Small clinical, teaching and water laboratories need to spin down cells and sediment in capped 15 ml tubes at the bench, between other jobs. They need a benchtop centrifuge that one person can carry, load and clean. Users balance tubes by eye, spill samples, lean on the lid and wear gloves.

It takes conical screw-cap tubes 16.9 mm in diameter and 120 mm long, with a cone 22 mm long and a cap 22 x 11 mm; a full one weighs up to 25 g. It runs on 230 V through an IEC 60320 C14 inlet, at 2 to 35 °C, and follows IEC 61010-2-020: the lid stays locked while anything turns, also when the power fails. Surfaces are wiped with water and 70% ethanol.

We expect to sell 2,000 a year. We make laboratory instruments, with our own machining, sheet metal, assembly and electrical test. Outside suppliers cast, forge, extrude, mould plastics and rubber, wind springs, plate, paint and build circuit boards.

| Need | Target or limit |
|---|---|
| Tubes in one run | at least 10 |
| Acceleration at the tube's tip | at least 4,000 g |
| Run-up, fully loaded | at most 60 s |
| Size with the lid shut (W x D x H) | 330 x 440 x 300 mm |
| Mass, ready to run | at most 14 kg |
| What the user lifts out to clean | at most 2.5 kg, autoclaved at 121 °C |
| 1 g difference between opposite tubes | runs normally; a gross difference stops the run |
| Force to shut the lid | at most 50 N |
| Locked lid, at its front edge | withstands 300 N up or down |
| Rotor breaks at full speed | no fragments leave |
| Power failure | samples can be recovered |
| Factory cost | at most €450 |

## Design

**1. What 4,000 g asks of the rotor**

A tube's tip at radius 110 mm and 6,000 rpm (628 rad/s) sees 628² x 0.110 / 9.81 = 4,420 g. A full tube has its centre of mass near radius 77 mm; taken at 83 mm, to be safe, it pulls with 0.025 x 628² x 0.083 = 820 N. Leaning at 32°, it puts about 435 N on its tip and 700 N on the wall of its hole.

A swing-out rotor loses on width. A 120 mm tube swung level outside a hub of 35 mm radius reaches radius 155 mm; a 6 mm running gap and 8.5 mm of bowl, guard and cover make the machine at least 2 x 169.5 = 339 mm wide, over the 330 allowed. Fixed holes at 32° keep the rotor to 232 mm.

The cap tops lie on radius 46 mm. Twelve places give a 24 mm pitch for 22 mm caps. Fourteen would give 20.6 mm, and the caps would collide.

**2. A rotor that one hand lifts**

The body is polypropylene, about 1.7 kg; with hub, cap and seats the user lifts 19 N. The same body in aluminium weighs 1.7 x 2.7 / 0.905 = 5.1 kg. Pocketing it down to 2.5 kg costs machining time, against the €450 aim.

Between the holes the plastic is over 35 mm thick in places, which would sink and void in a mould, so the body is turned from billet and annealed. Peak stress is estimated at 9 MPa, against a yield near 30 MPa. That doesn't yet show a safe life: creep, fatigue and autoclaving lower what the plastic bears, and a permitted stress and number of runs must be worked out and proved. A moulded seat welded into each hole carries 20 of the 22 mm of the tube's cone.

An aluminium hub and cap clamp the body. The cap's skirt grips a 64 mm spigot from outside, so speed and heat tighten the fit. The hub sits on a stainless cone with 20° sides, steep enough to let go, under one M8 nut. A 4 mm cross pin carries the torque; ramps in the hub lead it into a slot at every 45°.

**3. Living with tubes balanced by eye**

One gram of difference pulls with 0.001 x 628² x 0.110 = 43 N, a hundred times a second. With a rigid motor the bench would feel all of it. Motor and rotor therefore stand on three rubber mounts, 20 x 20 mm, with resonance estimated at 840 rpm. At 6,000 rpm about 1 / ((6000/840)² − 1) = 2% gets through. At 840 rpm (88 rad/s) the same gram pulls with only 0.001 x 88² x 0.110 = 0.85 N. Should resonance raise that tenfold, the bench feels 8.5 N, and motor, rotor and full tubes, 3.2 kg together, sway by 10 x 0.001 x 110 / 3.2 = 0.3 mm; tilting may double that.

The motor is only 55 mm high and reaches 13 mm into the rotor's hollow, which keeps the swaying mass compact. The rotor stands about 6 mm from the bowl. One full tube with none opposite could sway it 10 x 0.025 x 83 / 3.2 = 6.5 mm at 840 rpm, enough to strike. The acceleration sensor on the motor plate must therefore stop a badly loaded run below that speed; its trip level is still to be worked out.

**4. Getting to speed**

The body's radius of gyration is about 83 mm, so rotor and tubes have an inertia near (1.7 + 0.3) x 0.083² = 0.014 kg m². The bought 24 V brushless motor gives 0.3 N m, so run-up takes at least 0.014 x 628 / 0.3 = 29 s. Drag and the 156 W supply stretch that to an estimated 44 s. A 15 ohm resistor takes the braking energy.

**5. Keeping a broken rotor inside**

The rotor stores ½ x 0.014 x 628² = 2.8 kJ. A rolled ring of 2.5 mm steel, 118 mm high, surrounds it from below its foot to above its top. Three legs tie the ring to the base. If fragments drag it round and stop within 50 ms, the legs share 0.014 x 628 / 0.05 / 0.131 = 1,340 N. Flanges on all four sides of the steel lid plate reach down outside the rim seal, in the way of what rides up the ring. The rear one is broken only at the hinges, for 46 mm each; without it, only the ABS skirt would stand at the back, and nothing at all in the skirt's 90 mm air notch.

Under the sight glass the lid plate is a grid of seven 14 mm holes. One plain 52 mm hole would let the rotor nut, 18 mm wide, and the tubes' 22 mm caps through to the plastic glass. The grid costs some of the view. Its 1,080 mm² still pass the chamber's air easily, as the chimney has 490 mm².

**6. A lock that needs no power to stay shut**

A magnet that holds the lid would release it in a power cut, with the rotor still turning. Here a spring closes a pawl over a hook, and a solenoid draws it back only at standstill. The pawl overlaps the barb by 4 mm, and the pull runs through its pivot, so pulling can't open it. Two switches in series, one under the hook and one under the pawl, must both close before the motor can run.

300 N up at the lid's front edge is 300 x 337 / 297 = 340 N at the hook. The seal adds 27 N: 370 N in all. It runs through a 3 mm steel lock frame into the base, not into the plastic deck. When someone leans on the lid, the hook's heel lands on the frame after 0.6 mm.

Behind a plug in the left side, a cord with 60 mm of slack draws the pawl by hand after a power failure.

**7. Shutting the lid against its seal**

The seal is squeezed 2 mm, at an estimated 55 N. At the hand that is 55 x 146 / 325 = 25 N; hinge friction, less the lid's own weight, adds about 4 N and the pawl spring 3 N. One-way friction hinges resist closing with 4 N m, against about 2.8 N m of lid weight, so the lid stays where it is left.

**8. Steel for loads, plastic for spills**

A folded 2 mm steel tray with a full-height rear wall carries motor, guard, lock and hinges. A cast base would need a tool and machined faces; this one needs only drilling, deburring and paint after the brake, which serves the cost aim. An all-steel cabinet would need seams where deck, sloping panel and apron meet the sides. One ABS moulding makes all three, and its tool is worth paying for at 2,000 a year.

The PC-ABS bowl has 10 mm collars round its motor opening and air chimney. A rubber boot closes the motor opening. The chimney takes the rotor's air out under the base, past the electrics. Spills in the lock slot pass sealed switches and leave through slots in the tray.

**Making**

- Injection moulded: housing, lid shell, fascia (ABS V0); bowl (PC-ABS V0); knob (ABS); sight glass (PC); tube seats (PP). They need even walls and draft.
- Laser cut and folded, S235: base, lid plate, lock frame, ring legs. Bends have an inside radius of one thickness.
- Laser cut flat: motor plate and pawl in S235; hook and striker plate in stainless 304, welded together.
- Guard ring: strip, rolled, with one welded seam.
- Turned: rotor, hub, cap, drive cone.
- Pressed EPDM: rim seal, motor boot.
- Die cut: foam gasket, display window. The key foil is formed hot and routed.
- Made outside: pawl spring, coiled from stainless 304; two FR4 circuit boards.
- Bought: motor, mounts, supply, inlet, mains switch, hinges, solenoid, lock switches, acceleration sensor, brake resistor, encoder, displays, feet, fasteners.

**Assembly**

1. Press nuts, standoffs and studs into the base; fit feet, inlet, switch, supply and control board.
2. Back the motor's shaft with an anvil, shrink on the drive cone and pin it. Add the motor plate and set the drive on its mounts.
3. Fit bowl posts, wiring and guard ring.
4. Build lock and panel into the housing. Lower it, screw down the housing and the lock frame, then plug in lock and panel through the deck's opening.
5. Fit bowl with rim seal, then the boot.
6. Fit rotor and nut.
7. Build the lid, lower it with the pawl held aside, screw on the hinges and align the striker.
8. Test earth, interlock, speed and imbalance trip.

**Check against the brief**

| Target | Verdict |
|---|---|
| 10 tubes | Met: 12 |
| Given tubes; C14 inlet | Met: 17.5 mm holes for 16.9 mm tubes; standard inlet |
| Gloves | To be tested: keys 24 mm apart or more, 41 mm knob, 2 mm between caps |
| 4,000 g | Met: 4,420 g at 6,000 rpm |
| Run-up 60 s | To be tested; estimate 44 s |
| 330 x 440 x 300 mm | Met: 291 x 393 x 266, over knob and hinges |
| 14 kg | To be weighed: about 13.2 kg before wiring (sheet steel 6.5, rotor and twelve full tubes 2.2, bought units 2.2, the rest 2.3) |
| Lift-out 2.5 kg | Met: 1.9 kg |
| Autoclave 121 °C | To be tested: fits, balance and the rotor's strength after repeated cycles |
| 1 g difference; stop on gross difference | To be tested, also in a slow run near 840 rpm; if it fails there, the controller must skip that band. A gross difference must trip below it |
| Shut with 50 N | To be tested; worked 32 N |
| 300 N on the lid | To be tested. The hook sees 64 MPa and the frame's foot about 90 MPa; pawl, pivot screw, striker plate, lid plate, hinges and base are not worked, and must be before release |
| Burst | To be tested, above all at the gaps in the lid's rear flange and at its sight grid |
| Power failure | To be tested: release by cord |
| €450 | Not costed; served by the folded base, turned plastic rotor and bought drive parts. Needs suppliers' prices and our own hours at 2,000 a year |
| IEC 61010-2-020; 2 to 35 °C; ethanol | Lid lock not met: the release cord opens it while the rotor coasts. The rest to be tested |

Trade-offs I accept: every run above 840 rpm passes the mounts' resonance. The machine is rated 100 W at steady speed but draws an estimated 175 W late in the run-up. Air cooling doesn't control sample temperature.

Two more things stay open. A slow run near 840 rpm will shake, so the controller must skip that band unless the test shows a normal run. The seal stops draught, not aerosols, and the chimney would blow them into the room if a tube broke. The buyer must say whether samples can be infectious; if so, the rotor needs a sealed lid, which isn't in the model.

**What the lid doesn't yet keep from a turning rotor**

The release cord works even while the rotor coasts, and a warning won't hold the lid. The cord must be out of reach without a tool, and must not free the lid until the rotor stands; that has to be tested. Still to be worked out is what feels the rotor turning when there is no power, and how it blocks the pawl.

This isn't in the model below, and it must be done before release.

design.py (build123d, millimetres) builds the pieces and their assembly, and ends with product, the parts list, where each made piece names the folder of its shop programs. Its other words: bodies: what moves as one, the first standing still; joins: how the copies of a body hold; joints: a tree, each at 0 in the pose drawn; after: joints that move first; holds_by: the pair that keeps a setting, or hand, or load; stops: copies that meet at the end of a range; loops: pins that close a linkage; followers: pushed along until they touch; springs: their two ends; cables: drawn only; order: each copy with the way it comes from, and how far; show: about six seconds of the product at work; comes_out: pulls right out; along: threaded on before the wire is fixed; pushed: stays until it is moved on; bends: pressed aside as the other moves; yearly: how many are made in a year; spec: the ratings, loads, sizes and flows of such a product; harnesses: wires and cables with their ends, holds and runs, cut to length. Part 1 of 3:

FILE: design.py
"""Benchtop centrifuge, 6000 rpm, with a 12 x 15 ml angle rotor."""
from math import cos, radians, sin, tan

from build123d import *


UP = (Align.CENTER, Align.CENTER, Align.MIN)
DOWN = (Align.CENTER, Align.CENTER, Align.MAX)
FLIP = Rot(180, 0, 0)
CUT = Mode.SUBTRACT

# Housing. It, the base and the lid have their origin on the bench, under the middle of the deck.
WALL, EDGE_R, DRAFT = 3, 2.5, 1.3
LEAN = tan(radians(DRAFT))
INSIDE_R = WALL / 2  # the mouldings' inside corners
HALF_W, Y_REAR, Y_APRON, Y_PLINTH = 145.5, 163, -217, -193
Z_BASE, Z_PLINTH, Z_STEP, Z_APRON, Z_DECK = 20, 53, 64, 106, 225
Z_BAND = 180  # below it the base's steel wall closes the rear
DECK_RIBS = [(x, Y_REAR - (Z_DECK - Z_BASE) * LEAN - WALL - INSIDE_R) for x in (-124, -41, 41, 124)]  # they land on that wall's top edge
Y_SLIDE = -155  # the side walls thicken in front of it, as draft for the core behind the apron
SLOPE = 21
Y_DECK = Y_APRON + (Z_DECK - Z_APRON) * tan(radians(SLOPE))
PANEL = Plane((0, (Y_APRON + Y_DECK) / 2, (Z_APRON + Z_DECK) / 2), (1, 0, 0), (0, -cos(radians(SLOPE)), sin(radians(SLOPE))))
RIGHT = Plane((HALF_W, 0, Z_BASE), (0, 1, 0), (1, 0, LEAN))
LEFT = Plane((-HALF_W, 0, Z_BASE), (0, -1, 0), (-1, 0, LEAN))
REAR = Plane((0, Y_REAR, Z_BASE), (-1, 0, 0), (0, 1, LEAN))
SIDE_SCREWS = [side.location * Pos(s * y, 8) for side, s in ((RIGHT, 1), (LEFT, -1)) for y in (-47, 104)]
Y_AXIS, DECK_HOLE_R = 20, 128
AXIS = Pos(0, Y_AXIS)
X_SLOT, Y_LOCK, SLOT, SLOT_RIM = 37, -131, (22.6, 11.5), (33, 19, 1)
THROAT = (22, 7.6)  # the slot narrows to this, and leads the hook into the lock
DECK_SCREWS = [Pos(X_SLOT + x, Y_LOCK - 5.5, Z_DECK) for x in (-31, 31)]
PLUG, PLUG_D = LEFT.location * Pos(-Y_LOCK, 180), 6  # covers the emergency release cord

# Front panel, in the frame of PANEL
RECESS, FASCIA_TOP, FASCIA_FOOT, FASCIA_HALF = 4, 58, -59.5, (137.3, 140)
WINDOW, GASKET_W, GASKET_T, W_FASCIA = (226, 90), 4, 1, -3.3  # the fascia's bosses stop it with the gasket squeezed by 30%
FIELD_H, FIELD_HALF, FIELD_TOP, FIELD_FOOT = 4.5, 134, 55.5, -51.5
FOIL_T, DOME_D, DOME_H, KEY_HOLE_D = 0.28, 14, 0.3, 21  # the wide holes under the domes keep the keys light
KEYS = {"speed": (-84, -27.5), "ramp": (-60, -27.5), "time": (-15, -27.5), "start": (38.5, 26), "stop": (38.5, -1), "open": (38.5, -27.5)}
DISPLAYS = [((-77, 9), (47, 24.5)), ((-14, 9), (30, 24.5))]
PANE_AT, PANE, PANE_T = (-50, 9), (111, 34), 1
KNOB_AT, KNOB_D, KNOB_H, KNOB_RIBS = (91, 5), 41, 15, 36
KEY_H, KEY_TRAVEL, KEY_GAP = 11, 0.25, 0.2  # the gap under the foil keeps a key from being held down
ENCODER_H, ENCODER_FLAT, KNOB_BOSS_R = 21.5, 7, 4.3
PANEL_BOARD, BOARD_T, PANEL_PLUG = (214, 78), 1.6, (70, -22)
W_BOARD = FIELD_H + DOME_H - KEY_GAP - KEY_H
BOARD_BOSSES = [(-99, -32), (-38, -32), (22, -16), (-99, 32), (55, 14), (100, -13)]
FASCIA_BOSSES = [(u, v) for u in (-120, 120) for v in (-12, 44)]
W_KNOB = FIELD_H + 1
KNOB_SEAT = W_BOARD + ENCODER_H - ENCODER_FLAT - W_KNOB  # the knob's boss stops on the end of the shaft's flat
KNOB = PANEL.location * Pos(*KNOB_AT, W_KNOB)
ENCODER = PANEL.location * Pos(*KNOB_AT, W_BOARD)

# Lid
LID_HALF, LID_FRONT, Z_LID, Z_SHOULDER, Z_CREST, Z_CROWN, CREST_HALF = 141, -171, 229, 251, 260.5, 263, 109
U_R, U_FADE, U_RISE = 87, -140, 0.75
Z_PLATE, PLATE_T, PLATE_GAP, PLATE_RIM = 239, 1.5, 0.8, 11
LID_PLATE = Location((0, 0, Z_PLATE + PLATE_T), (0, 180, 0))  # its flanges point down
Y_GLASS, Z_GLASS, GLASS_D, DISH_D = -7, 260, 27, 48
GRID_D, GRID_HOLES = 14, [Pos(0, Y_GLASS) * hole for hole in (Pos(), *PolarLocations(17.5, 6).locations)]  # in the lid plate, under the sight glass; they also let the air in
LID_SCREWS = [Pos(x, 131, Z_PLATE) * FLIP for x in (-102, 102)]
STRIKER, STRIKER_PITCH = (48, 22, 2), 34
STRIKER_SCREWS = [Pos(X_SLOT + s * STRIKER_PITCH / 2, Y_LOCK, Z_PLATE) for s in (-1, 1)]
HINGE_PITCH, HINGE_W, KNUCKLE_W, KNUCKLE_D, LEAF_T, Z_HINGE, HINGE_OUT = 165, 42, 30, 11, 4, 231, 8
Y_HINGE = Y_REAR - (Z_HINGE - Z_BASE) * LEAN + HINGE_OUT
LID_OPEN = 90 - DRAFT
HINGES = [Pos(s * HINGE_PITCH / 2, Y_HINGE, Z_HINGE) for s in (-1, 1)]
WALL_LEAF_HOLES = [Location((x, LEAF_T - HINGE_OUT, z), (-90, 0, 0)) for x in (-13, 13) for z in (-18, -36)]
LID_LEAF_HOLES = [Pos(x, -16, Z_PLATE - Z_HINGE) for x in (-14, 14)]
HINGE_SCREWS = [hinge * Rot(DRAFT, 0, 0) * hole for hinge in HINGES for hole in WALL_LEAF_HOLES]
LEAF_SCREWS = [hinge * hole for hinge in HINGES for hole in LID_LEAF_HOLES]

# Lock, in the frame of LOCK: origin on the pawl's pivot, y up, z to the front
LOCK = Location((X_SLOT - 4, Y_LOCK, 172), (90, 0, 0))
THICK, HOOK_T = 3, 4
LOCK_TOP = Z_DECK - WALL - LOCK.position.Z
CATCH_Y, BARB_X, HOOK_FOOT, STEM, OVERTRAVEL, HOOK_PLAY = 40.5, -2, 32, (2, 10), 0.6, 0.7
PAWL_SWING, PAWL_EMPTY, PIVOT_D = 7.1, -5, 6  # with no hook to rest on, the pawl falls past its locked place and off its switch
TAIL_L, TAIL_HALF, CAM_R, CAM_ANGLE = 48, 5, 2, 35
SOLENOID, SOLENOID_X, SOLENOID_AXIS, SOLENOID_PITCH = (50, 31, 36), -60, 16.8, 28
EYE = (-11, LOCK_TOP - THICK - SOLENOID_AXIS)
SLACK, STROKE = (EYE[1] * tan(radians(a)) + EYE[0] * (1 - 1 / cos(radians(a))) for a in (PAWL_EMPTY, PAWL_SWING))
SPRING_WIRE, SPRING_D, SPRING_FITTED, SPRING_FREE, SPRING_COILS = 0.8, 14.5, 13, 21, 4
SPRING_X = SOLENOID_X + SOLENOID[0] / 2
SWITCH_T, SWITCH_PITCH, LEVER_PIVOT, ROLLER_AT, ROLLER_R = 6.4, 9.5, (8.6, 7.6), (-16, 3.4), 2.4
LEVER_SET, LEVER_FREE = 3, 12.5  # held 0.9 past the trip point
LEVER = Location(LEVER_PIVOT, -LEVER_SET)
ROLLER_TOP = (LEVER * Pos(ROLLER_AT)).position + (0, ROLLER_R)
SWITCHES = [Pos(Vector(x, y) - ROLLER_TOP) for x, y in ((5.3, HOOK_FOOT), (0, -TAIL_L))]  # under the hook, and under the pawl's tail
WEB_Z, POST_X, TIE_HOLE = -SWITCH_T / 2, (-18, 20), (14, -95)
SWITCH_HOLES = [switch * Pos(s * SWITCH_PITCH / 2, 0, WEB_Z) for switch in SWITCHES for s in (-1, 1)]
SOLENOID_SCREWS = [Location((SOLENOID_X + s * SOLENOID_PITCH / 2, LOCK_TOP, 0), (-90, 0, 0)) for s in (-1, 1)]
STOP = Rot(0, 0, PAWL_EMPTY) * Pos(-TAIL_HALF - 3.5, -30, WEB_Z)  # the head of an M4 cap screw
LOCK_FEET = [Pos(LOCK.position.X + x, Y_LOCK - 10) for x in (-8, 10)]

# Chamber, about AXIS
BOWL_R = 124
Z_FLOOR, Z_FLANGE, FLANGE_R = 82, 226.5, 131
COLLAR_R, COLLAR_H = 55, 10
GATE_FLAT = FLANGE_R - 1  # a flat on the flange keeps the gate's scar off the rim seal
VENT, VENT_D, VENT_WALL, Z_VENT = Pos(0, 92), 25, 2, 18  # a chimney that leads the chamber's air out under the base
SEAL_R, LIP_R, SQUEEZE = 134.5, 121, 2
RING_R, RING_T, RING_Z, LEG_W, LEG_LAP = 128.5, 2.5, (103, 221), 30, 30  # the ring ends 1 under the deck, and props it when the lid is leant on
THIRDS = [AXIS * Rot(0, 0, a) for a in (30, 150, 270)]
POSTS = [third * Pos(95, 0) for third in THIRDS]
LEG_HOLES = [Pos(RING_R - 15, y) for y in (-7.5, 7.5)]
LEG_SCREWS = [third * hole for third in THIRDS for hole in LEG_HOLES]

# Feet
FOOT_D = 25
FEET = [Pos(x, y) for x in (-121.5, 121.5) for y in (-176, 134)]

# Base and what stands on it
BASE_T, FLANGE_H, RETURN_L, SIDE_GAP = 2, 12, 10, 0.5
Z_TRAY = Z_BASE + BASE_T
# A short motor close under the rotor: the swaying mass has less inertia across its axis than the rotor about it, so no conical whirl meets the speed
MOUNT_D, MOUNT_H, MOUNT_POST_H = 20, 20, 25
MOUNTS = [third * Pos(60, 0) for third in THIRDS]
Z_MOTOR = Z_TRAY + MOUNT_POST_H + MOUNT_H + THICK
MOTOR_D, MOTOR_H, BOSS_D, BOSS_H, SHAFT_D, SHOULDER_D, SHAFT_H = 80, 55, 40, 6, 10, 12, 90
SHAFT_END_D, SHAFT_END_Z = 8, 2  # the shaft's rear end lies open in the end shield, so that an anvil backs it and the bearings are spared
MOTOR_HOLES = PolarLocations(28, 4, 45).locations
SENSOR, SENSOR_AT = (26, 14, 6), Pos(10, 52)
SENSOR_HOLES = [SENSOR_AT * Pos(x, 0) for x in (-9, 9)]
SUPPLY, SUPPLY_AT = (159, 97, 30), Location((-66, -88.5, Z_TRAY), (0, 0, 90))
SUPPLY_HOLES = GridLocations(117, 77, 2, 2).locations
TERMINALS = [Pos(SUPPLY[0] / 2 - 2, 16.25 - 9.5 * k, 14) for k in range(7)]  # L, N, earth, -, -, +, +
MAIN_BOARD, MAIN_AT = (136, 88), Location((92, -28, Z_BASE + 10), (0, 0, 90))  # under the bowl, away from what drips through the lock
MAIN_HOLES = GridLocations(126, 78, 2, 2).locations
RESISTOR_AT, RESISTOR_HOLES = Location((66, 122, Z_TRAY), (0, 0, -90)), [Pos(-10.7, -19.8), Pos(10.7, 19.8)]
INLET, INLET_CUT, INLET_PITCH = REAR.location * Pos(60, 36, -WALL), (27.5, 32), 40
INLET_PINS = {"L": (-7, 3), "N": (7, 3), "PE": (0, 7)}  # IEC 60320 C14
INLET_SCREWS = [INLET * Pos(s * INLET_PITCH / 2, 0) for s in (-1, 1)]
FLANGE_HOLES = [screw * Pos(0, 0, -WALL - SIDE_GAP) for screw in SIDE_SCREWS] + INLET_SCREWS
ROCKER, ROCKER_CUT = Location((-119, 10, Z_BASE), (180, 0, 90)), (19.2, 22)
POLES, TAB_X, TAB = (-5.5, 5.5), 7, (0.8, 4.8)
ROCKER_TABS = [(x, y) for x in (0, TAB_X) for y in POLES]
BOND = Pos(-20, 52)  # on the motor plate, which its rubber mounts insulate
EARTHS = [Pos(-35, 95, Z_TRAY), Pos(-66, 96, Z_TRAY), AXIS * BOND * Pos(0, 0, Z_MOTOR)]  # the first takes the incoming earth alone
TIE_MOUNTS = [Location((x, y, Z_TRAY), (0, 0, a)) for x, y, a in ((-100, 47, 0), (26, 64, 90))]
VENT_SLOT = (40, 4)  # their outer edges are broken 0.3, as fingers meet them in lifting
BASE_VENTS = [Pos(x, Y_AXIS) for x in range(-35, 36, 10)] + [Pos(x, -152) for x in range(62, 103, 10)]  # the front ones also drain the lock

# Inside the mains switch, in the frame of ROCKER, switched on: in each pole a sprung plunger rides over the fulcrum of a see-saw blade
ROCKER_PIVOT, ROCKER_TILT, ROCKER_HALF, ROCKER_UNDER, ROCKER_FLOOR = 1, 10, 8, -2, -11.5
BLADE_T, BLADE_TILT, LUG_X, LUG, CONTACT_H = 0.5, 15, 2.95, (2, 3), 0.5
CLICK_D, CLICK_L, CLICK_NOSE_R, CLICK_BORE_L, CLICK_STROKE = 2.4, 5, 0.6, 8.5, 1
CLICK_WIRE, CLICK_SPRING_D, CLICK_FITTED, CLICK_FREE, CLICK_RATE = 0.3, 2.2, 5, 6.2, 1.3
FULCRUM = ROCKER_FLOOR + CONTACT_H + TAB_X * sin(radians(BLADE_TILT))
CLICK_REACH = ((ROCKER_PIVOT - FULCRUM) * cos(radians(BLADE_TILT)) - BLADE_T - CLICK_NOSE_R) / cos(radians(ROCKER_TILT + BLADE_TILT)) + CLICK_NOSE_R
CLICK_SEATS = [Pos(0, y, CLICK_L + CLICK_FITTED - CLICK_REACH) * FLIP for y in POLES]  # the floors of the rocker's bores
ROCKER_ON = Location((0, 0, ROCKER_PIVOT), (0, -ROCKER_TILT, 0))
CLICKS = [ROCKER * ROCKER_ON * seat for seat in CLICK_SEATS]
BLADES = [ROCKER * Location((0, y, FULCRUM), (0, BLADE_TILT, 0)) for y in POLES]

# Rotor, about AXIS
PLACES, FIRST_PLACE, TUBE_ANGLE, BORE_D = 12, -10, 32, 17.5  # holes for 15 ml conical tubes
TIP_R, Z_TIP, BORE_L = 110, 118, 98
TUBE_D, TUBE_L, TUBE_TAPER, TUBE_TIP_R, CAP_D, CAP_H = 16.9, 120, 17.6, 2, 22, 11  # 15 ml conical tube, with a cone 22 long
BORES = [Rot(0, 0, FIRST_PLACE + k * 360 / PLACES) * Location((TIP_R, 0, Z_TIP), (0, -TUBE_ANGLE, 0)) for k in range(PLACES)]
TUBES = [AXIS * bore * Pos(0, 0, 0.05) for bore in BORES[::2]]
POINT = tan(radians(31))  # depth over radius of a drill's point
BORE_STEPS, SEAT_Z = ((BORE_D, 12), (12, 5.5), (8, 0.8)), (-1, 20)  # each drill, and its shoulder's height over the tube's tip; a moulded seat fills the steps
ROTOR_TOP_R, Z_ROTOR_TOP, Z_WELL = 82, 211, 192
WAIST_R, Z_WAIST = 76, (208, 200.5, 198)  # fingers lift the rotor by the lip above it
ROTOR_R, Z_ROTOR, Z_SKIRT, HOLLOW_R, Z_WEB = 116, 112, 135, (62, 56), 174
HUB_D, HUB_FLANGE, Z_HUB, Z_HUB_TOP, Z_NUT = 38, (64, 6), 139, 194, 197
SPIGOT_D, Z_CHANNEL, HUB_CAP_D, PRESS = 64, 187, 70, 0.08
HUB_SCREWS, HUB_SCREW_HOLES = PolarLocations(26, 3, 90).locations, {"cap": 4.5, "rotor": 5}
CONE_D, Z_CONE, Z_STUD, STUD_L, CONE_BORE_L, SHRINK = 29, 138, 187, 20, 24, 0.012
CONE_ANGLE, Z_SEAT, HUB_BORES = 20, 160, (29.6, 13)  # steep enough to let the rotor go
Z_PIN, PIN_D, PIN_L = 147, 4, 36
Z_SLOT, SLOT_W, NUT_PITCH = Z_PIN + PIN_D / 2 + 1, PIN_D + 0.4, 1.25
HUB_SLOTS, RAMP_H = 4, 7


def cone_r(z):
    """Radius of the rotor's seat at height z."""
    return CONE_D / 2 - (z - Z_SEAT) * tan(radians(CONE_ANGLE))


def cone_z(r):
    return Z_SEAT + (CONE_D / 2 - r) / tan(radians(CONE_ANGLE))


def half_width(z):
    return HALF_W - (z - Z_BASE) * LEAN


def cone_height(r):
    """How far above its tip the tube's cone has the radius r."""
    taper = radians(TUBE_TAPER)
    return TUBE_TIP_R - TUBE_TIP_R / sin(taper) + r / tan(taper)


def turned(*points):
    """A solid of revolution about z from (r, z) corners."""
    with BuildPart() as body:
        with BuildSketch(Plane.XZ):
            Polygon(*points, align=None)
        revolve(axis=Axis.Z)
    return body.part


def flange(at, outward, width, length, t, angle=90, up=(0, 0, 1)):
    """A flange of sheet t, bent up at radius t; at is the middle of the flat's edge, on its underside."""
    edge = Plane(at, Vector(up).cross(Vector(outward)), outward)
    bend = Axis(edge.origin + edge.y_dir * 2 * t, -edge.x_dir)
    with BuildPart() as bent:
        with BuildSketch(edge) as section:
            Rectangle(width, t, align=(Align.CENTER, Align.MIN))
        revolve(axis=bend, revolution_arc=angle)
        extrude((edge * section.sketch_local).face().rotate(bend, angle), length)
    return bent.part


# ---------------------------------------------------------------- housing and panel

def housing_side(inset, slope_inset):
    """The side view's corners from the foot of the plinth to the deck's front edge."""
    slope_y = lambda z: Y_APRON + (z - Z_APRON) * tan(radians(SLOPE)) + slope_inset / cos(radians(SLOPE))
    knee = Z_APRON - (slope_y(Z_APRON) - Y_APRON - inset) / tan(radians(SLOPE))
    return [(Y_PLINTH + inset, Z_BASE - inset), (Y_PLINTH + 0.5 + inset, Z_PLINTH + 1.5 * inset), (Y_APRON - 1 + inset, Z_STEP + 0.7 * inset),
            (Y_APRON + inset, knee), (slope_y(Z_DECK - inset), Z_DECK - inset)]


def housing_body(inset=0, slope_inset=0):
    """The solid outside, or with insets the room inside, which narrows behind the apron for its side core."""
    low, top = Z_BASE - inset, Z_DECK - inset
    with BuildPart() as body:
        for y, less in ((Y_APRON - 5, inset * 1.2), (Y_SLIDE, inset), (Y_REAR + 20, inset)):
            with BuildSketch(Plane.XZ.offset(-y)):
                Polygon(*[(s * (half_width(z) - less), z) for s, z in ((1, low), (1, top), (-1, top), (-1, low))], align=None)
        loft(ruled=True)
        rear = lambda z: Y_REAR - (z - Z_BASE) * LEAN - inset
        opening = [(rear(Z_BAND), Z_BAND), (Y_REAR + 10, Z_BAND), (Y_REAR + 10, low)] if inset else [(Y_REAR, low)]
        with BuildSketch(Plane.YZ) as side:
            Polygon(*housing_side(inset, slope_inset), (rear(top), top), *opening, align=None)
            if not inset:
                fillet(side.vertices().sort_by_distance((Y_PLINTH, Z_PLINTH))[0], INSIDE_R)  # under the apron
        extrude(amount=HALF_W + 5, both=True, mode=Mode.INTERSECT)
        corners = [e for e in body.edges() if e.center().Z > Z_BASE + 1 and (e.center() - Vector(0, Y_PLINTH, Z_PLINTH)).length > 2]
        if inset:
            corners = [e for e in corners if e.center().Y < Y_SLIDE - 1 or e.center().Y > Y_SLIDE + 1 and e.center().Z > Z_BAND + 1]
        fillet(corners, INSIDE_R if inset else EDGE_R)
    return body.part


def fascia_outline(foot, more=0):
    top, low = (half + more for half in FASCIA_HALF)
    return [(-low, foot), (low, foot), (top, FASCIA_TOP + more), (-top, FASCIA_TOP + more)]


def housing_recess():
    """The fascia's seat and the window behind it, both open toward the front."""
    with BuildPart() as recess:
        for w, foot, more in ((1, FASCIA_FOOT - 2.4, 0.45), (-RECESS, FASCIA_FOOT - 0.2, 0.25)):
            with BuildSketch(PANEL.offset(w)):
                Polygon(*fascia_outline(foot, more), align=None)
        loft()
        with BuildSketch(PANEL.offset(-RECESS)):
            RectangleRounded(*WINDOW, 4)
        extrude(amount=WALL + 1, dir=(0, 1, 0))
    return recess.part


def housing_moulding():
    with BuildPart() as housing:
        add(housing_body())
        add(housing_body(WALL, RECESS + WALL), mode=CUT)
        add(housing_recess(), mode=CUT)
        with BuildSketch(Plane.XY.offset(Z_DECK - WALL)), Locations(DECK_RIBS):
            Rectangle(2, 5)
        extrude(amount=-INSIDE_R)
        with Locations(AXIS * Pos(0, 0, Z_DECK)):
            Cylinder(DECK_HOLE_R, 3 * WALL, mode=CUT)
        with BuildSketch(Plane.XY.offset(Z_DECK)), Locations((X_SLOT, Y_LOCK)):
            RectangleRounded(*SLOT_RIM[:2], 2)
        extrude(amount=SLOT_RIM[2], taper=10)
        for z, size in ((Z_DECK - WALL, THROAT), (Z_DECK + SLOT_RIM[2], SLOT)):
            with BuildSketch(Plane.XY.offset(z)), Locations((X_SLOT, Y_LOCK)):
                RectangleRounded(*size, 1)
        loft(mode=CUT)
    return housing.part


def make_housing():
    with BuildPart() as housing:
        add(housing_moulding())
        with Locations(DECK_SCREWS):
            CounterSinkHole(2.25, 4.5, 4, 90)
        with Locations(SIDE_SCREWS):
            CounterSinkHole(1.7, 3.4, 4, 90)
        with Locations([screw * Pos(0, 0, -LEAF_T) for screw in HINGE_SCREWS]):
            Hole(2.25, 4)
        with Locations(PLUG):
            Hole(PLUG_D / 2, 4)
        with Locations(PANEL.offset(-RECESS)), Locations(FASCIA_BOSSES):
            Hole(1.7, 4)
    return housing.part


def field_outline(inset=0):
    """The shield that the key foil covers: straight on top, bowed at the sides and below."""
    half, top, foot = FIELD_HALF - inset, FIELD_TOP - inset, FIELD_FOOT + inset
    with BuildSketch() as shield:
        with BuildLine():
            ThreePointArc((-half + 16, foot + 8), (0, foot), (half - 16, foot + 8))
            for s in (-1, 1):
                ThreePointArc((s * (half - 16), foot + 8), (s * (half - 3.5), 0), (s * half, top))
            Line((-half, top), (half, top))
        make_face()
        fillet(shield.vertices().sort_by(Axis.Y)[:2], 24 - inset)
    return shield.sketch


def field_body(inset, low):
    with BuildPart() as body:
        for w, less in ((low, inset - 1), (FIELD_H - inset, inset)):
            with BuildSketch(Plane.XY.offset(w)):
                add(field_outline(less))
        loft(ruled=True)
    return body.part


def make_fascia():
    with BuildPart() as fascia:
        with BuildSketch(Plane.XY.offset(W_FASCIA)):
            Polygon(*fascia_outline(FASCIA_FOOT), align=None)
        extrude(amount=WALL - RECESS - W_FASCIA, taper=1)
        add(field_body(0, WALL - RECESS))
        add(field_body(WALL, W_FASCIA), mode=CUT)
        for spots, low in ((BOARD_BOSSES, W_BOARD), (FASCIA_BOSSES, -RECESS)):
            with Locations([(u, v, low) for u, v in spots]):
                Cone(3, 3.2, FIELD_H - 2 - low, align=UP)
                Cone(1.2, 1.1, FIELD_H - 1.3 - low, align=UP, mode=CUT)
        with BuildSketch(Plane.XY.offset(FIELD_H)):
            with Locations(list(KEYS.values())):
                Circle(KEY_HOLE_D / 2)
            with Locations(KNOB_AT):
                Circle(4)
            for at, (wide, high) in DISPLAYS:
                with Locations(at):
                    RectangleRounded(wide + 2.6, high + 2.6, 0.5)
        extrude(amount=-WALL - 1, mode=CUT)
        with BuildSketch(Plane.XY.offset(FIELD_H)), Locations(PANE_AT):
            RectangleRounded(PANE[0] + 0.5, PANE[1] + 0.5, 2)
        extrude(amount=-PANE_T, mode=CUT)
    return fascia.part


def gasket_outlines():
    return [fascia_outline(FASCIA_FOOT + inset, -inset) for inset in (0.25, 0.25 + GASKET_W)]


def make_fascia_gasket():
    # Self-adhesive closed-cell foam, drawn free
    with BuildPart() as gasket:
        with BuildSketch():
            for corners, mode in zip(gasket_outlines(), (Mode.ADD, CUT)):
                Polygon(*corners, align=None, mode=mode)
        extrude(amount=GASKET_T)
    return gasket.part


def make_display_window():
    """It lies flush in the fascia, under the foil, and closes the panel over both displays."""
    with BuildPart() as pane:
        with BuildSketch():
            RectangleRounded(*PANE, 2)
        extrude(amount=PANE_T)
    return pane.part


def make_key_foil():
    with BuildPart() as foil:
        with BuildSketch():
            add(field_outline(0.3))
            with Locations(KNOB_AT):
                Circle(4.5, mode=CUT)
            for at, size in DISPLAYS:
                with Locations(at):
                    RectangleRounded(*size, 1.2, mode=CUT)
        extrude(amount=FOIL_T)
        for z, mode in ((FOIL_T, Mode.ADD), (0, CUT)):
            with Locations([(u, v, z) for u, v in KEYS.values()]):
                Cone(DOME_D / 2, DOME_D / 2 - 1.5, DOME_H, align=UP, mode=mode)
    return foil.part


def make_knob():
    r, skin = KNOB_D / 2, 2.5
    deep = KNOB_H - skin - KNOB_SEAT
    with BuildPart() as knob:
        Cone(r + 0.5, r - 0.5, KNOB_H, align=UP)
        chamfer(knob.edges().sort_by(Axis.Z)[-1], 1.2)
        with PolarLocations(r + 0.8, KNOB_RIBS), Locations(Location((0, 0, 2), (0, -3.8, 0))):
            Cylinder(0.9, KNOB_H, align=UP, mode=CUT)
        Cone(r - 2, r - 3, KNOB_H - skin, align=UP, mode=CUT)
        fillet(knob.edges(Select.LAST).sort_by(Axis.Z)[-1], skin / 2)
        with Locations((0, 0, KNOB_SEAT)):
            Cone(KNOB_BOSS_R, KNOB_BOSS_R + 0.1, deep, align=UP)
        fillet(knob.edges(Select.LAST).sort_by(Axis.Z)[-1], 0.7)
        with BuildSketch(Plane.XY.offset(KNOB_SEAT + ENCODER_FLAT)) as bore:  # 6 mm encoder shaft with a flat, 4.5 across
            Circle(2.98)
            with Locations((0, 4.48)):
                Rectangle(6, 6, mode=CUT)
        extrude(amount=-ENCODER_FLAT, mode=CUT)
        extrude(bore.sketch, deep - ENCODER_FLAT, taper=1, mode=CUT)
        with BuildSketch(Plane.XY.offset(KNOB_SEAT)):  # slit, so that the spring ring closes the boss on the shaft
            Rectangle(3 * KNOB_BOSS_R, 1.2)
        extrude(amount=ENCODER_FLAT - 1, taper=1, mode=CUT)
        with Locations((0, 11, KNOB_H + 14)):
            Sphere(15.2, mode=CUT)  # finger dimple
    return knob.part


def board(size, holes, slots=()):
    with BuildPart() as laminate:
        with BuildSketch():
            RectangleRounded(*size, 2)
            with Locations(holes):
                Circle(1.6, mode=CUT)
            for spot in slots:
                with Locations(spot):
                    SlotOverall(2.8, 1.5, mode=CUT)
        extrude(amount=BOARD_T)
    return laminate.part


def make_display_board():
    return board(PANEL_BOARD, BOARD_BOSSES, [Pos(KNOB_AT) * Pos(0, v) for v in (-5.6, 5.6)])  # slots for the encoder's legs


def make_control_board():
    return board(MAIN_BOARD, MAIN_HOLES)


# ---------------------------------------------------------------- lid

def lid_section(inset):
    """Upright sides, hollow shoulders and a low crown."""
    half, shoulder, crest = LID_HALF - inset, Z_SHOULDER - inset, Z_CREST - inset
    with BuildSketch() as section:
        with BuildLine():
            Polyline((-half + 0.4, shoulder), (-half, Z_LID - inset), (half, Z_LID - inset), (half - 0.4, shoulder))
            for s in (-1, 1):
                RadiusArc((s * (half - 0.4), shoulder), (s * (CREST_HALF - inset / 4), crest), s * 75)
            ThreePointArc((inset / 4 - CREST_HALF, crest), (0, Z_CROWN - inset), (CREST_HALF - inset / 4, crest))
        make_face()
        fillet(section.vertices().group_by(Axis.Y)[-1], 16 - inset)
    return section.sketch


def lid_body(inset=0):
    with BuildPart() as field:  # the U-shaped field, which sinks into the crown toward the front
        for z, r in ((Z_CREST - 1, U_R + 6), (Z_CREST + 7, U_R - 8)):
            with BuildSketch(Plane.XY.offset(z - inset)):
                with BuildLine():
                    ThreePointArc((r, Y_AXIS), (0, Y_AXIS + r), (-r, Y_AXIS))
                    Polyline((-r, Y_AXIS), (8 - r, U_FADE), (r - 8, U_FADE), (r, Y_AXIS))
                make_face()
        loft(ruled=True)
        with BuildSketch(Plane(Location((0, U_FADE, -0.1), (90 + U_RISE, 0, 0)) * Pos(0, 0, 10))):
            add(lid_section(inset))
        extrude(amount=-2 * Y_REAR, mode=Mode.INTERSECT)
    with BuildPart() as body:
        with BuildSketch(Plane.XZ):
            add(lid_section(inset))
        extrude(amount=200, both=True)
        with BuildSketch(Plane.YZ):
            Polygon((LID_FRONT + inset - 0.5, Z_LID - 4), (Y_REAR - inset + 0.1, Z_LID - 4), (Y_REAR - inset - 0.9, Z_CROWN + 2), (LID_FRONT + inset + 4.5, Z_CROWN + 2), align=None)
        extrude(amount=200, both=True, mode=Mode.INTERSECT)
        crests = body.edges().filter_by(Axis.Y).filter_by_position(Axis.Z, Z_SHOULDER + 1, Z_CROWN)
        fillet([e for e in body.edges() if e.center().Z > Z_LID + 1 and e not in crests], INSIDE_R if inset else 2)
        add(field.part)
    return body.part


def lid_notches():
    """In the rear skirt, for the hinges and the air."""
    seat = Z_PLATE + PLATE_T
    with BuildPart() as notches:
        with BuildSketch(Plane.XZ.offset(-Y_REAR)):
            for x, wide, top in ((-HINGE_PITCH / 2, HINGE_W + 3, seat), (0, 91, seat + 4), (HINGE_PITCH / 2, HINGE_W + 3, seat)):
                with Locations((x, top)):
                    Trapezoid(wide, 20, 87, align=(Align.CENTER, Align.MAX))
        extrude(amount=WALL + 1, both=True)
    return notches.part


def make_lid_shell():
    seat = Z_PLATE + PLATE_T
    with BuildPart() as room:
        add(lid_body(WALL))
        with BuildSketch(Plane.XY.offset(seat)):  # ribs that the plate is bonded to; the inner pair leads the air in
            with Locations([(x, 0) for x in (-128, -60, 60, 128)]):
                Rectangle(1.5, 400)
            with Locations((0, -155)):
                Rectangle(400, 1.5)
        extrude(amount=30, taper=-0.5, mode=CUT)
        with Locations([screw * FLIP * Pos(0, 0, PLATE_T) for screw in LID_SCREWS]):
            Cone(3, 3.3, 25, align=UP, mode=CUT)
            Cone(1.2, 1, Z_CREST - WALL - seat, align=UP)
        with Locations((0, Y_GLASS, Z_GLASS - WALL)):
            Cone(GLASS_D / 2 + 4, DISH_D / 2 + 10, 8, align=UP, mode=CUT)
    with BuildPart() as shell:
        add(lid_body())
        add(room.part, mode=CUT)
        with Locations((0, Y_GLASS, Z_GLASS)):
            Cone(GLASS_D / 2 + 2, DISH_D / 2 + 3, 6.5, align=UP, mode=CUT)
            Cylinder(GLASS_D / 2, 3 * WALL, mode=CUT)
        add(lid_notches(), mode=CUT)
    return shell.part


def make_sight_glass():
    """A window, flush in the dish, with a flange that is bonded under it."""
    r = GLASS_D / 2 - 0.1
    return turned((0, 0), (r - 2.5, 0), (r - 2.2, -2), (r + 3.5, -2), (r + 3.5, 0), (r, 0), (r - 0.1, WALL), (0, WALL))


def make_lid_plate():
    # Its flanges reach down round the seal and stop fragments that ride up the guard ring
    bend = 2 * PLATE_T
    half, front, rear = LID_HALF - WALL - PLATE_GAP - bend, LID_FRONT + WALL + 1.5 + PLATE_GAP + bend, Y_REAR - WALL - INSIDE_R - bend
    near, far = (HINGE_PITCH / 2 + s * (HINGE_W / 2 + 2) for s in (-1, 1))  # the rear flange is broken between these, for the hinges
    with BuildPart() as plate:
        with BuildSketch():
            with Locations((0, (front + rear) / 2)):
                Rectangle(2 * half, rear - front)
            with Locations([(x, y) for x in (-half, half) for y in (front, rear)]):
                Rectangle(bend, bend, mode=CUT)  # corner reliefs
            with Locations([(s * HINGE_PITCH / 2, rear) for s in (-1, 1)]):
                Rectangle(HINGE_W, 2 * bend)  # tabs over the hinges' leaves
            with Locations([(s * x, rear) for s in (-1, 1) for x in (near + 1, far - 1)]):
                Rectangle(2, bend, mode=CUT)  # bend reliefs
            for spots, d in ((GRID_HOLES, GRID_D), (LEAF_SCREWS + STRIKER_SCREWS, 5.4), (LID_SCREWS, 3.4)):
                with Locations([(-at.position.X, at.position.Y) for at in spots]):
                    Circle(d / 2, mode=CUT)
        extrude(amount=PLATE_T)
        for s in (-1, 1):
            add(flange((s * half, (front + rear) / 2, 0), (s, 0, 0), rear - front - bend, PLATE_RIM - bend, PLATE_T))
        add(flange((0, front, 0), (0, -1, 0), 2 * half - bend, PLATE_RIM - bend, PLATE_T))
        for left, right in ((PLATE_T - half, -far), (-near, near), (far, half - PLATE_T)):
            add(flange(((left + right) / 2, rear, 0), (0, 1, 0), right - left, PLATE_RIM - bend, PLATE_T))
    return plate.part


def make_striker_plate():
    with BuildPart() as plate:
        with BuildSketch():
            RectangleRounded(*STRIKER[:2], 2)
            with GridLocations(STRIKER_PITCH, 0, 2, 1):
                Circle(2.75, mode=CUT)  # play, to set the hook to the pawl
            with Locations((LOCK.position.X + sum(STEM) / 2 - X_SLOT, 0)):
                Rectangle(STEM[1] - STEM[0] + 0.2, HOOK_T + 0.2, mode=CUT)
        extrude(amount=STRIKER[2])
    return plate.part


def make_hook():
    """Its tab is welded into the striker plate. Its heel lands on the lock frame before its foot bottoms the switch."""
    left, right = STEM
    root, catch, heel = Z_PLATE - STRIKER[2] - LOCK.position.Z, CATCH_Y - 0.05, LOCK_TOP + OVERTRAVEL
    with BuildPart() as hook:
        with BuildSketch():
            Polygon((left + 1, HOOK_FOOT), (right - 1.5, HOOK_FOOT), (right, HOOK_FOOT + 4), (right, heel), (right + 2.5, heel), (right + 2.5, root), (right, root), (right, root + 1.8),
                    (left, root + 1.8), (left, root), (left - 3, root), (left - 3, root - 1), (left, root - 6), (left, catch), (BARB_X, catch), (BARB_X, catch - 1.5), align=None)
        extrude(amount=HOOK_T / 2, both=True)
    return hook.part


# ---------------------------------------------------------------- lock

def lock_nut_holes():
    """For the clinch nuts under the deck and over the base."""
    return [LOCK.inverse() * at for at in [screw * Pos(0, 0, -WALL) for screw in DECK_SCREWS] + [foot * Pos(0, 0, Z_TRAY) * FLIP for foot in LOCK_FEET]]


def make_lock_frame():
    """A post that is bolted to the base: it takes the lid's pull, carries the deck, and walls the hook in behind, in front and at its back."""
    (left, right), neck, end, front, lip = POST_X, STEM[1] + HOOK_PLAY, 44, 28, THROAT[1] / 2
    low, high = Z_TRAY - LOCK.position.Z + 2 * THICK, LOCK_TOP - 2 * THICK
    with BuildPart() as frame:
        with BuildSketch(Plane.XY.offset(WEB_Z)) as web:
            Polygon((left, low), (right, low), (right, -20), (end, 15), (end, high), (neck, high), (neck, high - 4), (-2, high - 4), (-2, 24), (left, 4), align=None)
            fillet(web.vertices().filter_by_position(Axis.Y, low + 1, 25), 5)
            with Locations(TIE_HOLE):
                Circle(2, mode=CUT)
        extrude(amount=-THICK)
        add(flange(((left + right) / 2, low, WEB_Z - THICK), (0, -1, 0), right - left, 18, THICK))
        add(flange(((neck + end) / 2, high, WEB_Z - THICK), (0, 1, 0), end - neck, 5, THICK))
        with BuildSketch(Plane.XZ.offset(-LOCK_TOP)) as top:
            Polygon((-88, -9), (-7, -9), (-7, lip), (end, lip), (end, front), (-88, front), align=None)
            fillet([v for v in top.vertices() if v.X < 0 or v.Y > 5], 2)
        extrude(amount=THICK)
        with Locations(lock_nut_holes()):
            Hole(2.7, THICK)
        with Locations(SOLENOID_SCREWS):
            CounterSinkHole(2.25, 4.2, THICK, 90)
        for places, d in (([Pos(0, 0, WEB_Z), STOP], 4), (SWITCH_HOLES, 2)):
            with Locations(places):
                Hole(d / 2, THICK)  # tapped
    return frame.part


def make_pawl():
    """The lid pulls the greased tooth straight away from the pivot, so no load can open it. The tail's point presses its switch only while the tooth rests on the hook."""
    nose, throat, top = STEM[0], BARB_X - 1.5, CATCH_Y + 5.7
    point = -TAIL_L - CAM_R * (1 / cos(radians(CAM_ANGLE)) - 1)
    flank = point + TAIL_HALF * tan(radians(CAM_ANGLE))
    with BuildPart() as pawl:
        with BuildSketch() as outline:
            Polygon((-TAIL_HALF, -12), (-TAIL_HALF, flank), (0, point), (TAIL_HALF, flank), (TAIL_HALF, -12), (8, 0), (throat, 16), (throat, CATCH_Y), (nose, CATCH_Y),
                    (nose, CATCH_Y + 1), (-2.5, top), (-8, top), (-18, 36), (-18, 24), (-8, 0), align=None)
            fillet([v for v in outline.vertices() if -20 < v.Y < 40 or v.Y > 40 and v.X < -5], 4)
            fillet(outline.vertices().sort_by(Axis.Y)[0], CAM_R)
            Circle(PIVOT_D / 2, mode=CUT)
            with Locations((EYE[0], EYE[1] + 0.4)):
                SlotOverall(7.5, 4.3, rotation=90, mode=CUT)
        extrude(amount=THICK / 2, both=True)
    return pawl.part


def make_pawl_spring():
    return turned(*[(SPRING_D / 2 - wire, z) for wire, z in ((0, 0), (0, SPRING_FITTED), (SPRING_WIRE, SPRING_FITTED), (SPRING_WIRE, 0))])


# ---------------------------------------------------------------- base and chamber

def base_holes():
    """The plain holes in the base's floor, by diameter."""
    return {8.7: FEET, 6.6: MOUNTS, 5: LEG_SCREWS + LOCK_FEET, 4.5: POSTS, 4.2: [MAIN_AT * hole for hole in MAIN_HOLES] + [RESISTOR_AT * hole for hole in RESISTOR_HOLES],
            4: EARTHS[:2], 3.4: [SUPPLY_AT * hole for hole in SUPPLY_HOLES], VENT_D + 6: [AXIS * VENT]}


def rear_wall(half, tall):
    """It narrows with the housing, and its returns lap the housing's sides."""
    with BuildPart() as wall:
        with BuildSketch():
            Trapezoid(2 * half, tall, 90 - DRAFT, align=(Align.CENTER, Align.MIN))
        extrude(amount=BASE_T)
        for s in (-1, 1):
            add(flange((s * (half - tall / 2 * LEAN), tall / 2, 0), (s, LEAN, 0), tall - 4, RETURN_L, BASE_T))
    return wall.part


def make_base():
    # A folded tray whose tall rear wall carries the hinges and the inlet; the deck's ribs land on its top edge
    reach = WALL + 2 * BASE_T * (1 + LEAN)
    half, front, rear = HALF_W - reach - SIDE_GAP, Y_PLINTH + reach + 1, Y_REAR - reach
    side = (front + 4, rear - RETURN_L - 6)
    with BuildPart() as base:
        with BuildSketch(Plane.XY.offset(Z_BASE)):
            with Locations((0, (front + rear) / 2)):
                Rectangle(2 * half, rear - front)
            with Locations((-half, front), (half, front)):
                Rectangle(8, 8, mode=CUT)  # corner reliefs
            with Locations([(x, side[1] + 1) for x in (-half, half)]):
                Rectangle(2, 2, mode=CUT)  # bend reliefs
            for d, spots in base_holes().items():
                with Locations([(at.position.X, at.position.Y) for at in spots]):
                    Circle(d / 2, mode=CUT)
            with Locations(BASE_VENTS):
                SlotOverall(*VENT_SLOT, rotation=90, mode=CUT)
            with Locations((ROCKER.position.X, ROCKER.position.Y)):
                Rectangle(*ROCKER_CUT, rotation=90, mode=CUT)
        extrude(amount=BASE_T)
        for s in (-1, 1):
            add(flange((s * half, sum(side) / 2, Z_BASE), (s, 0, 0), side[1] - side[0], FLANGE_H, BASE_T, 90 + DRAFT))
        add(flange((0, front, Z_BASE), (0, -1, 0), 2 * half - 8, FLANGE_H, BASE_T, 90 + DRAFT))
        add(flange((0, rear, Z_BASE), (0, 1, 0), 2 * half, 1, BASE_T, 90 + DRAFT))
        with Locations(Location((0, rear, Z_BASE + 2 * BASE_T), (90 + DRAFT, 0, 0)) * Pos(0, 1, -2 * BASE_T)):
            add(rear_wall(half, (Z_DECK - INSIDE_R - Z_BASE - reach) / cos(radians(DRAFT)) - 1))
        with Locations(FLANGE_HOLES):
            Hole(2.1, BASE_T + 1)
        with Locations([screw * Pos(0, 0, -LEAF_T - WALL) for screw in HINGE_SCREWS]):
            Hole(2.7, BASE_T + 1)
        with BuildSketch(Plane(INLET)):
            RectangleRounded(*INLET_CUT, 1.5)
        extrude(amount=BASE_T + 1, both=True, mode=CUT)
    return base.part


def make_guard_ring():
    # Holds a burst rotor; rolled from strip, with one welded seam
    return turned((RING_R, RING_Z[0]), (RING_R + RING_T, RING_Z[0]), (RING_R + RING_T, RING_Z[1]), (RING_R, RING_Z[1]))


def make_ring_leg():
    heel = RING_R + RING_T - THICK
    with BuildPart() as leg:
        with BuildSketch():
            with Locations((heel, 0)):
                Rectangle(22, LEG_W, align=(Align.MAX, Align.CENTER))
            with Locations(LEG_HOLES):
                Circle(2.7, mode=CUT)
        extrude(amount=THICK)
        add(flange((heel, 0, 0), (1, 0, 0), LEG_W, RING_Z[0] + LEG_LAP - Z_TRAY - 2 * THICK, THICK))
    return leg.part


def make_motor_plate():
    with BuildPart() as plate:
        with BuildSketch() as outline:
            RegularPolygon(88, 3, rotation=30)
            fillet(outline.vertices(), 14)
            with Locations((0, 47)):
                RectangleRounded(56, 28, 3)  # for the sensor and the earth stud
            for spots, d in (([AXIS.inverse() * at for at in MOUNTS], 6.6), (MOTOR_HOLES, 5.5), (SENSOR_HOLES, 3), ([BOND], 4), ([Pos()], 30)):
                with Locations(spots):
                    Circle(d / 2, mode=CUT)
        extrude(amount=THICK)
    return plate.part


def make_bowl():
    floor, rim, low_r = Z_FLOOR + WALL, Z_FLANGE + WALL, BOWL_R - 2.6
    with BuildPart() as bowl:
        with BuildSketch(Plane.XZ) as section:
            Polygon((COLLAR_R - WALL, Z_FLOOR), (low_r + WALL, Z_FLOOR), (BOWL_R + WALL, Z_FLANGE), (FLANGE_R, Z_FLANGE), (FLANGE_R, rim), (BOWL_R, rim), (low_r, floor),
                    (COLLAR_R, floor), (COLLAR_R - 0.1, floor + COLLAR_H), (COLLAR_R - WALL - 0.15, floor + COLLAR_H), align=None)
            for r, radius in ((low_r + WALL, 15), (low_r, 15 - WALL), (BOWL_R, 2), (BOWL_R + WALL, 0.8), (COLLAR_R, INSIDE_R)):
                fillet([v for v in section.vertices() if abs(v.X - r) < 0.01], radius)
        revolve(axis=Axis.Z)
        split(bisect_by=Plane.XZ.offset(GATE_FLAT), keep=Keep.BOTTOM)
        r, mouth = VENT_D / 2, floor + COLLAR_H  # its collar holds spills back
        with Locations(VENT):
            add(turned((0, Z_VENT), (r + VENT_WALL - 0.7, Z_VENT), (r + VENT_WALL, Z_FLOOR), (r + VENT_WALL + 0.2, Z_FLOOR), (r + VENT_WALL, mouth), (0, mouth)))
            add(turned((0, Z_VENT), (r - 0.7, Z_VENT), (r, mouth), (0, mouth)), mode=CUT)
        fillet([e for e in bowl.edges().filter_by_position(Axis.Z, Z_FLOOR - 0.1, floor + 0.1).filter_by(GeomType.CIRCLE) if r + 1 < e.radius < VENT_D and e.length > 50], 1)
        with Locations([AXIS.inverse() * post * Pos(0, 0, floor) for post in POSTS]):
            Hole(2.75, WALL)  # play, to centre the bowl in the deck
    return bowl.part


def make_rim_seal():
    """Stretched over the bowl's flange, which clamps its foot to the deck. Its lip, 60 Shore A, talced and drawn free, presses on the lid plate with 55 N and lifts the unlocked lid."""
    rim, top, root, foot, groove = Z_FLANGE + WALL, Z_PLATE + SQUEEZE, SEAL_R - 5.5, Z_DECK - 0.3, FLANGE_R - 0.3
    with BuildPart() as seal:
        with BuildSketch(Plane.XZ) as section:
            with BuildLine():
                RadiusArc((SEAL_R, foot), (LIP_R + 1, top), -18)
                Polyline((LIP_R + 1, top), (LIP_R, top - 0.6), (LIP_R + 0.5, top - 2.8))
                RadiusArc((LIP_R + 0.5, top - 2.8), (root, rim + 2), 15)
                Polyline((root, rim + 2), (BOWL_R - 2, rim + 2), (BOWL_R - 2, Z_FLANGE), (BOWL_R - 0.1, Z_FLANGE), (BOWL_R - 0.1, rim), (groove, rim),
                         (groove, Z_FLANGE), (DECK_HOLE_R + 0.3, Z_FLANGE), (DECK_HOLE_R + 0.3, foot), (SEAL_R, foot))
            make_face()
            fillet(section.vertices().sort_by_distance((root, rim + 2))[0], 1)
        revolve(axis=Axis.Z)
    return seal.part


def boot_profile(t):
    """The boot's face that lies t outside its inner one, from the skirt to the neck."""
    low, top = Z_FLOOR + WALL, Z_MOTOR + MOTOR_H + 1
    skirt, shoulder, neck = COLLAR_R - 0.8 + 1.25 * t, MOTOR_D / 2 + 1 + 0.6 * t, BOSS_D / 2 - 1.05 + 1.25 * t
    return [(skirt, low + INSIDE_R), (skirt, low + COLLAR_H + 6 + 0.3 * t), (shoulder, top + t), (neck, top + t), (neck, top + BOSS_H - 1.5)]


def make_motor_boot():
    # Drawn free: its skirt is stretched round the bowl's collar, and its neck round the motor's boss
    return turned(*boot_profile(2), *reversed(boot_profile(0)))


# ---------------------------------------------------------------- rotor

def cone_profile():
    end = Z_STUD + STUD_L
    return [(CONE_D / 2 - 0.5, Z_CONE), (CONE_D / 2, Z_CONE + 0.5), (CONE_D / 2, Z_SEAT), (cone_r(Z_STUD), Z_STUD),
            (3.1, Z_STUD), (3.1, Z_STUD + 2.5), (4, Z_STUD + 2.5), (4, end - 1), (3, end)]


def make_drive_cone():
    # Centres the rotor. It is shrunk on the motor's shaft and pressed home on the shoulder, with an anvil under the shaft's rear end; one cross pin takes the torque to the hub
    floor = Z_CONE + CONE_BORE_L
    with BuildPart() as cone:
        add(turned((SHAFT_D / 2, Z_CONE), *cone_profile(), (0, Z_STUD + STUD_L), (0, floor + SHAFT_D / 2 * POINT), (SHAFT_D / 2, floor)))
        with Locations(Location((0, 0, Z_PIN), (0, 90, 0))):
            Cylinder(PIN_D / 2, PIN_L, mode=CUT)
    return cone.part


def hub_profile():
    r, brim, low = HUB_D / 2, HUB_FLANGE[0] / 2, Z_WEB - HUB_FLANGE[1]
    return [(r, Z_HUB), (r, low), (brim, low), (brim, Z_WEB), (r + PRESS / 2, Z_WEB), (r + PRESS / 2, Z_WELL - 1), (r - 0.01, Z_WELL), (r - 0.01, Z_HUB_TOP - 0.5), (r - 0.5, Z_HUB_TOP)]


def hub_bore():
    wide, narrow = (d / 2 for d in HUB_BORES)
    return [(wide, Z_HUB), (wide, cone_z(wide)), (narrow, cone_z(narrow)), (narrow, Z_HUB_TOP)]


def make_rotor_hub():
    # Ramps between its slots turn the drive pin into the nearest one, however the rotor is put on
    half, knee = SLOT_W / 2, Z_HUB + RAMP_H - SLOT_W / 2
    with BuildPart() as hub:
        add(turned(*hub_profile(), *reversed(hub_bore())))
        for k in range(HUB_SLOTS):
            with BuildSketch(Plane.YZ.rotated((0, 0, k * 180 / HUB_SLOTS))):
                Polygon((-RAMP_H, Z_HUB), (RAMP_H, Z_HUB), (half, knee), (half, Z_SLOT), (-half, Z_SLOT), (-half, knee), align=None)
            extrude(amount=HUB_D, both=True, mode=CUT)
        with Locations([screw * Pos(0, 0, Z_WEB) for screw in HUB_SCREWS]):
            Hole(2, HUB_FLANGE[1])
    return hub.part


def hub_cap_profile():
    """From the skirt's end over the top, and back down the inside."""
    r, skirt, low = HUB_CAP_D / 2, SPIGOT_D / 2, Z_CHANNEL + 0.5
    return [(r, low), (r, Z_NUT - 1), (r - 1, Z_NUT), (4.5, Z_NUT), (4.5, Z_HUB_TOP), (HUB_D / 2, Z_HUB_TOP), (HUB_D / 2, Z_WELL), (skirt, Z_WELL), (skirt, low + 0.5), (skirt + 0.5, low)]

def make_hub_cap():
    # Clamps the rotor to the hub's flange. Its skirt centres the rotor from outside, so that speed and heat tighten the fit
    with BuildPart() as cap:
        add(turned(*hub_cap_profile()))
        with Locations([screw * Pos(0, 0, Z_NUT) for screw in HUB_SCREWS]):
            Hole(HUB_SCREW_HOLES["cap"] / 2)
    return cap.part


def well_r(z):
    """Radius at height z of the cone in which the tube holes open."""
    mouth = (BORES[0] * Pos(0, 0, BORE_L)).position
    return mouth.X + (z - mouth.Z) / tan(radians(TUBE_ANGLE))


def rotor_profile():
    """From the hub's bore over the top, down the outside and up the hollow."""
    return [(HUB_D / 2, Z_WELL), (well_r(Z_WELL), Z_WELL), (well_r(Z_ROTOR_TOP), Z_ROTOR_TOP), (ROTOR_TOP_R, Z_ROTOR_TOP), *zip((ROTOR_TOP_R, WAIST_R, WAIST_R), Z_WAIST),
            (ROTOR_R, Z_SKIRT), (ROTOR_R, Z_ROTOR + 4), (ROTOR_R - 4, Z_ROTOR), (HOLLOW_R[0], Z_ROTOR), (HOLLOW_R[1], Z_WEB), (HUB_D / 2, Z_WEB)]


def conical(r, length):
    """The shape of a 15 ml conical tube, from its round tip."""
    start = TUBE_TIP_R * cos(radians(TUBE_TAPER))
    with BuildPart() as body:
        with BuildSketch(Plane.XZ):
            with BuildLine():
                RadiusArc((0, 0), (start, cone_height(start)), -TUBE_TIP_R)
                Polyline((start, cone_height(start)), (r, cone_height(r)), (r, length), (0, length), (0, 0))
            make_face()
        revolve(axis=Axis.Z)
    return body.part


def bore_profile(top, play=0):
    """A tube hole's corners from its top to its point; each step stands in by play at its top, and by twice that at its foot."""
    corners, z = [], top
    for (d, shoulder), (inner, _) in zip(BORE_STEPS, [*BORE_STEPS[1:], (0, 0)]):
        corners += [(d / 2 - play, z), (d / 2 - 2 * play, shoulder - 2 * play * POINT)]
        z = shoulder - (d / 2 - max(inner / 2 - play, 0)) * POINT
    return [*corners, (0, z)]


def make_tube_seat():
    # Spin-welded to the floor of a tube hole, it carries the tube's whole cone and seals the drilled steps; a piece of its own
    low, top = SEAT_Z
    with BuildPart() as seat:
        add(turned((0, top), *bore_profile(top, 0.08)))
        add(conical(BORE_D / 2, BORE_L), mode=CUT)
        split(bisect_by=Plane.XY.offset(low))
    return seat.part


def make_rotor():
    # It runs anticlockwise from above, so that drag tightens its nut
    with BuildPart() as rotor:
        add(turned(*rotor_profile()))
        with Locations((0, 0, Z_CHANNEL)):
            add(ring(SPIGOT_D + PRESS, 2 * well_r(Z_WELL), Z_WELL - Z_CHANNEL), mode=CUT)
        with Locations(BORES):  # holes for 15 ml conical tubes
            add(turned((0, BORE_L), *bore_profile(BORE_L)), mode=CUT)
            with Locations((0, 0, BORE_L - 1)):
                Cone(BORE_D / 2, BORE_D / 2 + 2, 2, align=UP, mode=CUT)
        with Locations([screw * Pos(0, 0, Z_WELL) for screw in HUB_SCREWS]):
            Hole(HUB_SCREW_HOLES["rotor"] / 2, Z_WELL - Z_WEB)
    return rotor.part


# ---------------------------------------------------------------- bought units

def make_tube():
    with BuildPart() as tube:
        add(conical(TUBE_D / 2, TUBE_L - 1))
        with Locations((0, 0, 3)):
            add(conical(TUBE_D / 2 - 1, TUBE_L), mode=CUT)
    return tube.part


def make_tube_cap():
    r, low = CAP_D / 2, TUBE_L - CAP_H
    return turned((TUBE_D / 2, low), (r, low), (r, TUBE_L - 1), (r - 1, TUBE_L), (6, TUBE_L), (5.5, TUBE_L - 0.5), (0, TUBE_L - 0.5), (0, TUBE_L - 1), (TUBE_D / 2, TUBE_L - 1))


def make_motor():
    with BuildPart() as motor:
        Cylinder(MOTOR_D / 2, MOTOR_H, align=UP)
        chamfer(motor.edges().filter_by(GeomType.CIRCLE), 1.5)
        Cylinder(BOSS_D / 2, MOTOR_H + BOSS_H, align=UP)
        with Locations((0, 0, 10)):
            Cylinder(SHOULDER_D / 2 + 0.03, SHAFT_H, align=UP, mode=CUT)
        Hole(SHAFT_END_D / 2 + 0.5)
        with Locations(MOTOR_HOLES):
            Cylinder(2.5, 9, align=UP, mode=CUT)
    return motor.part
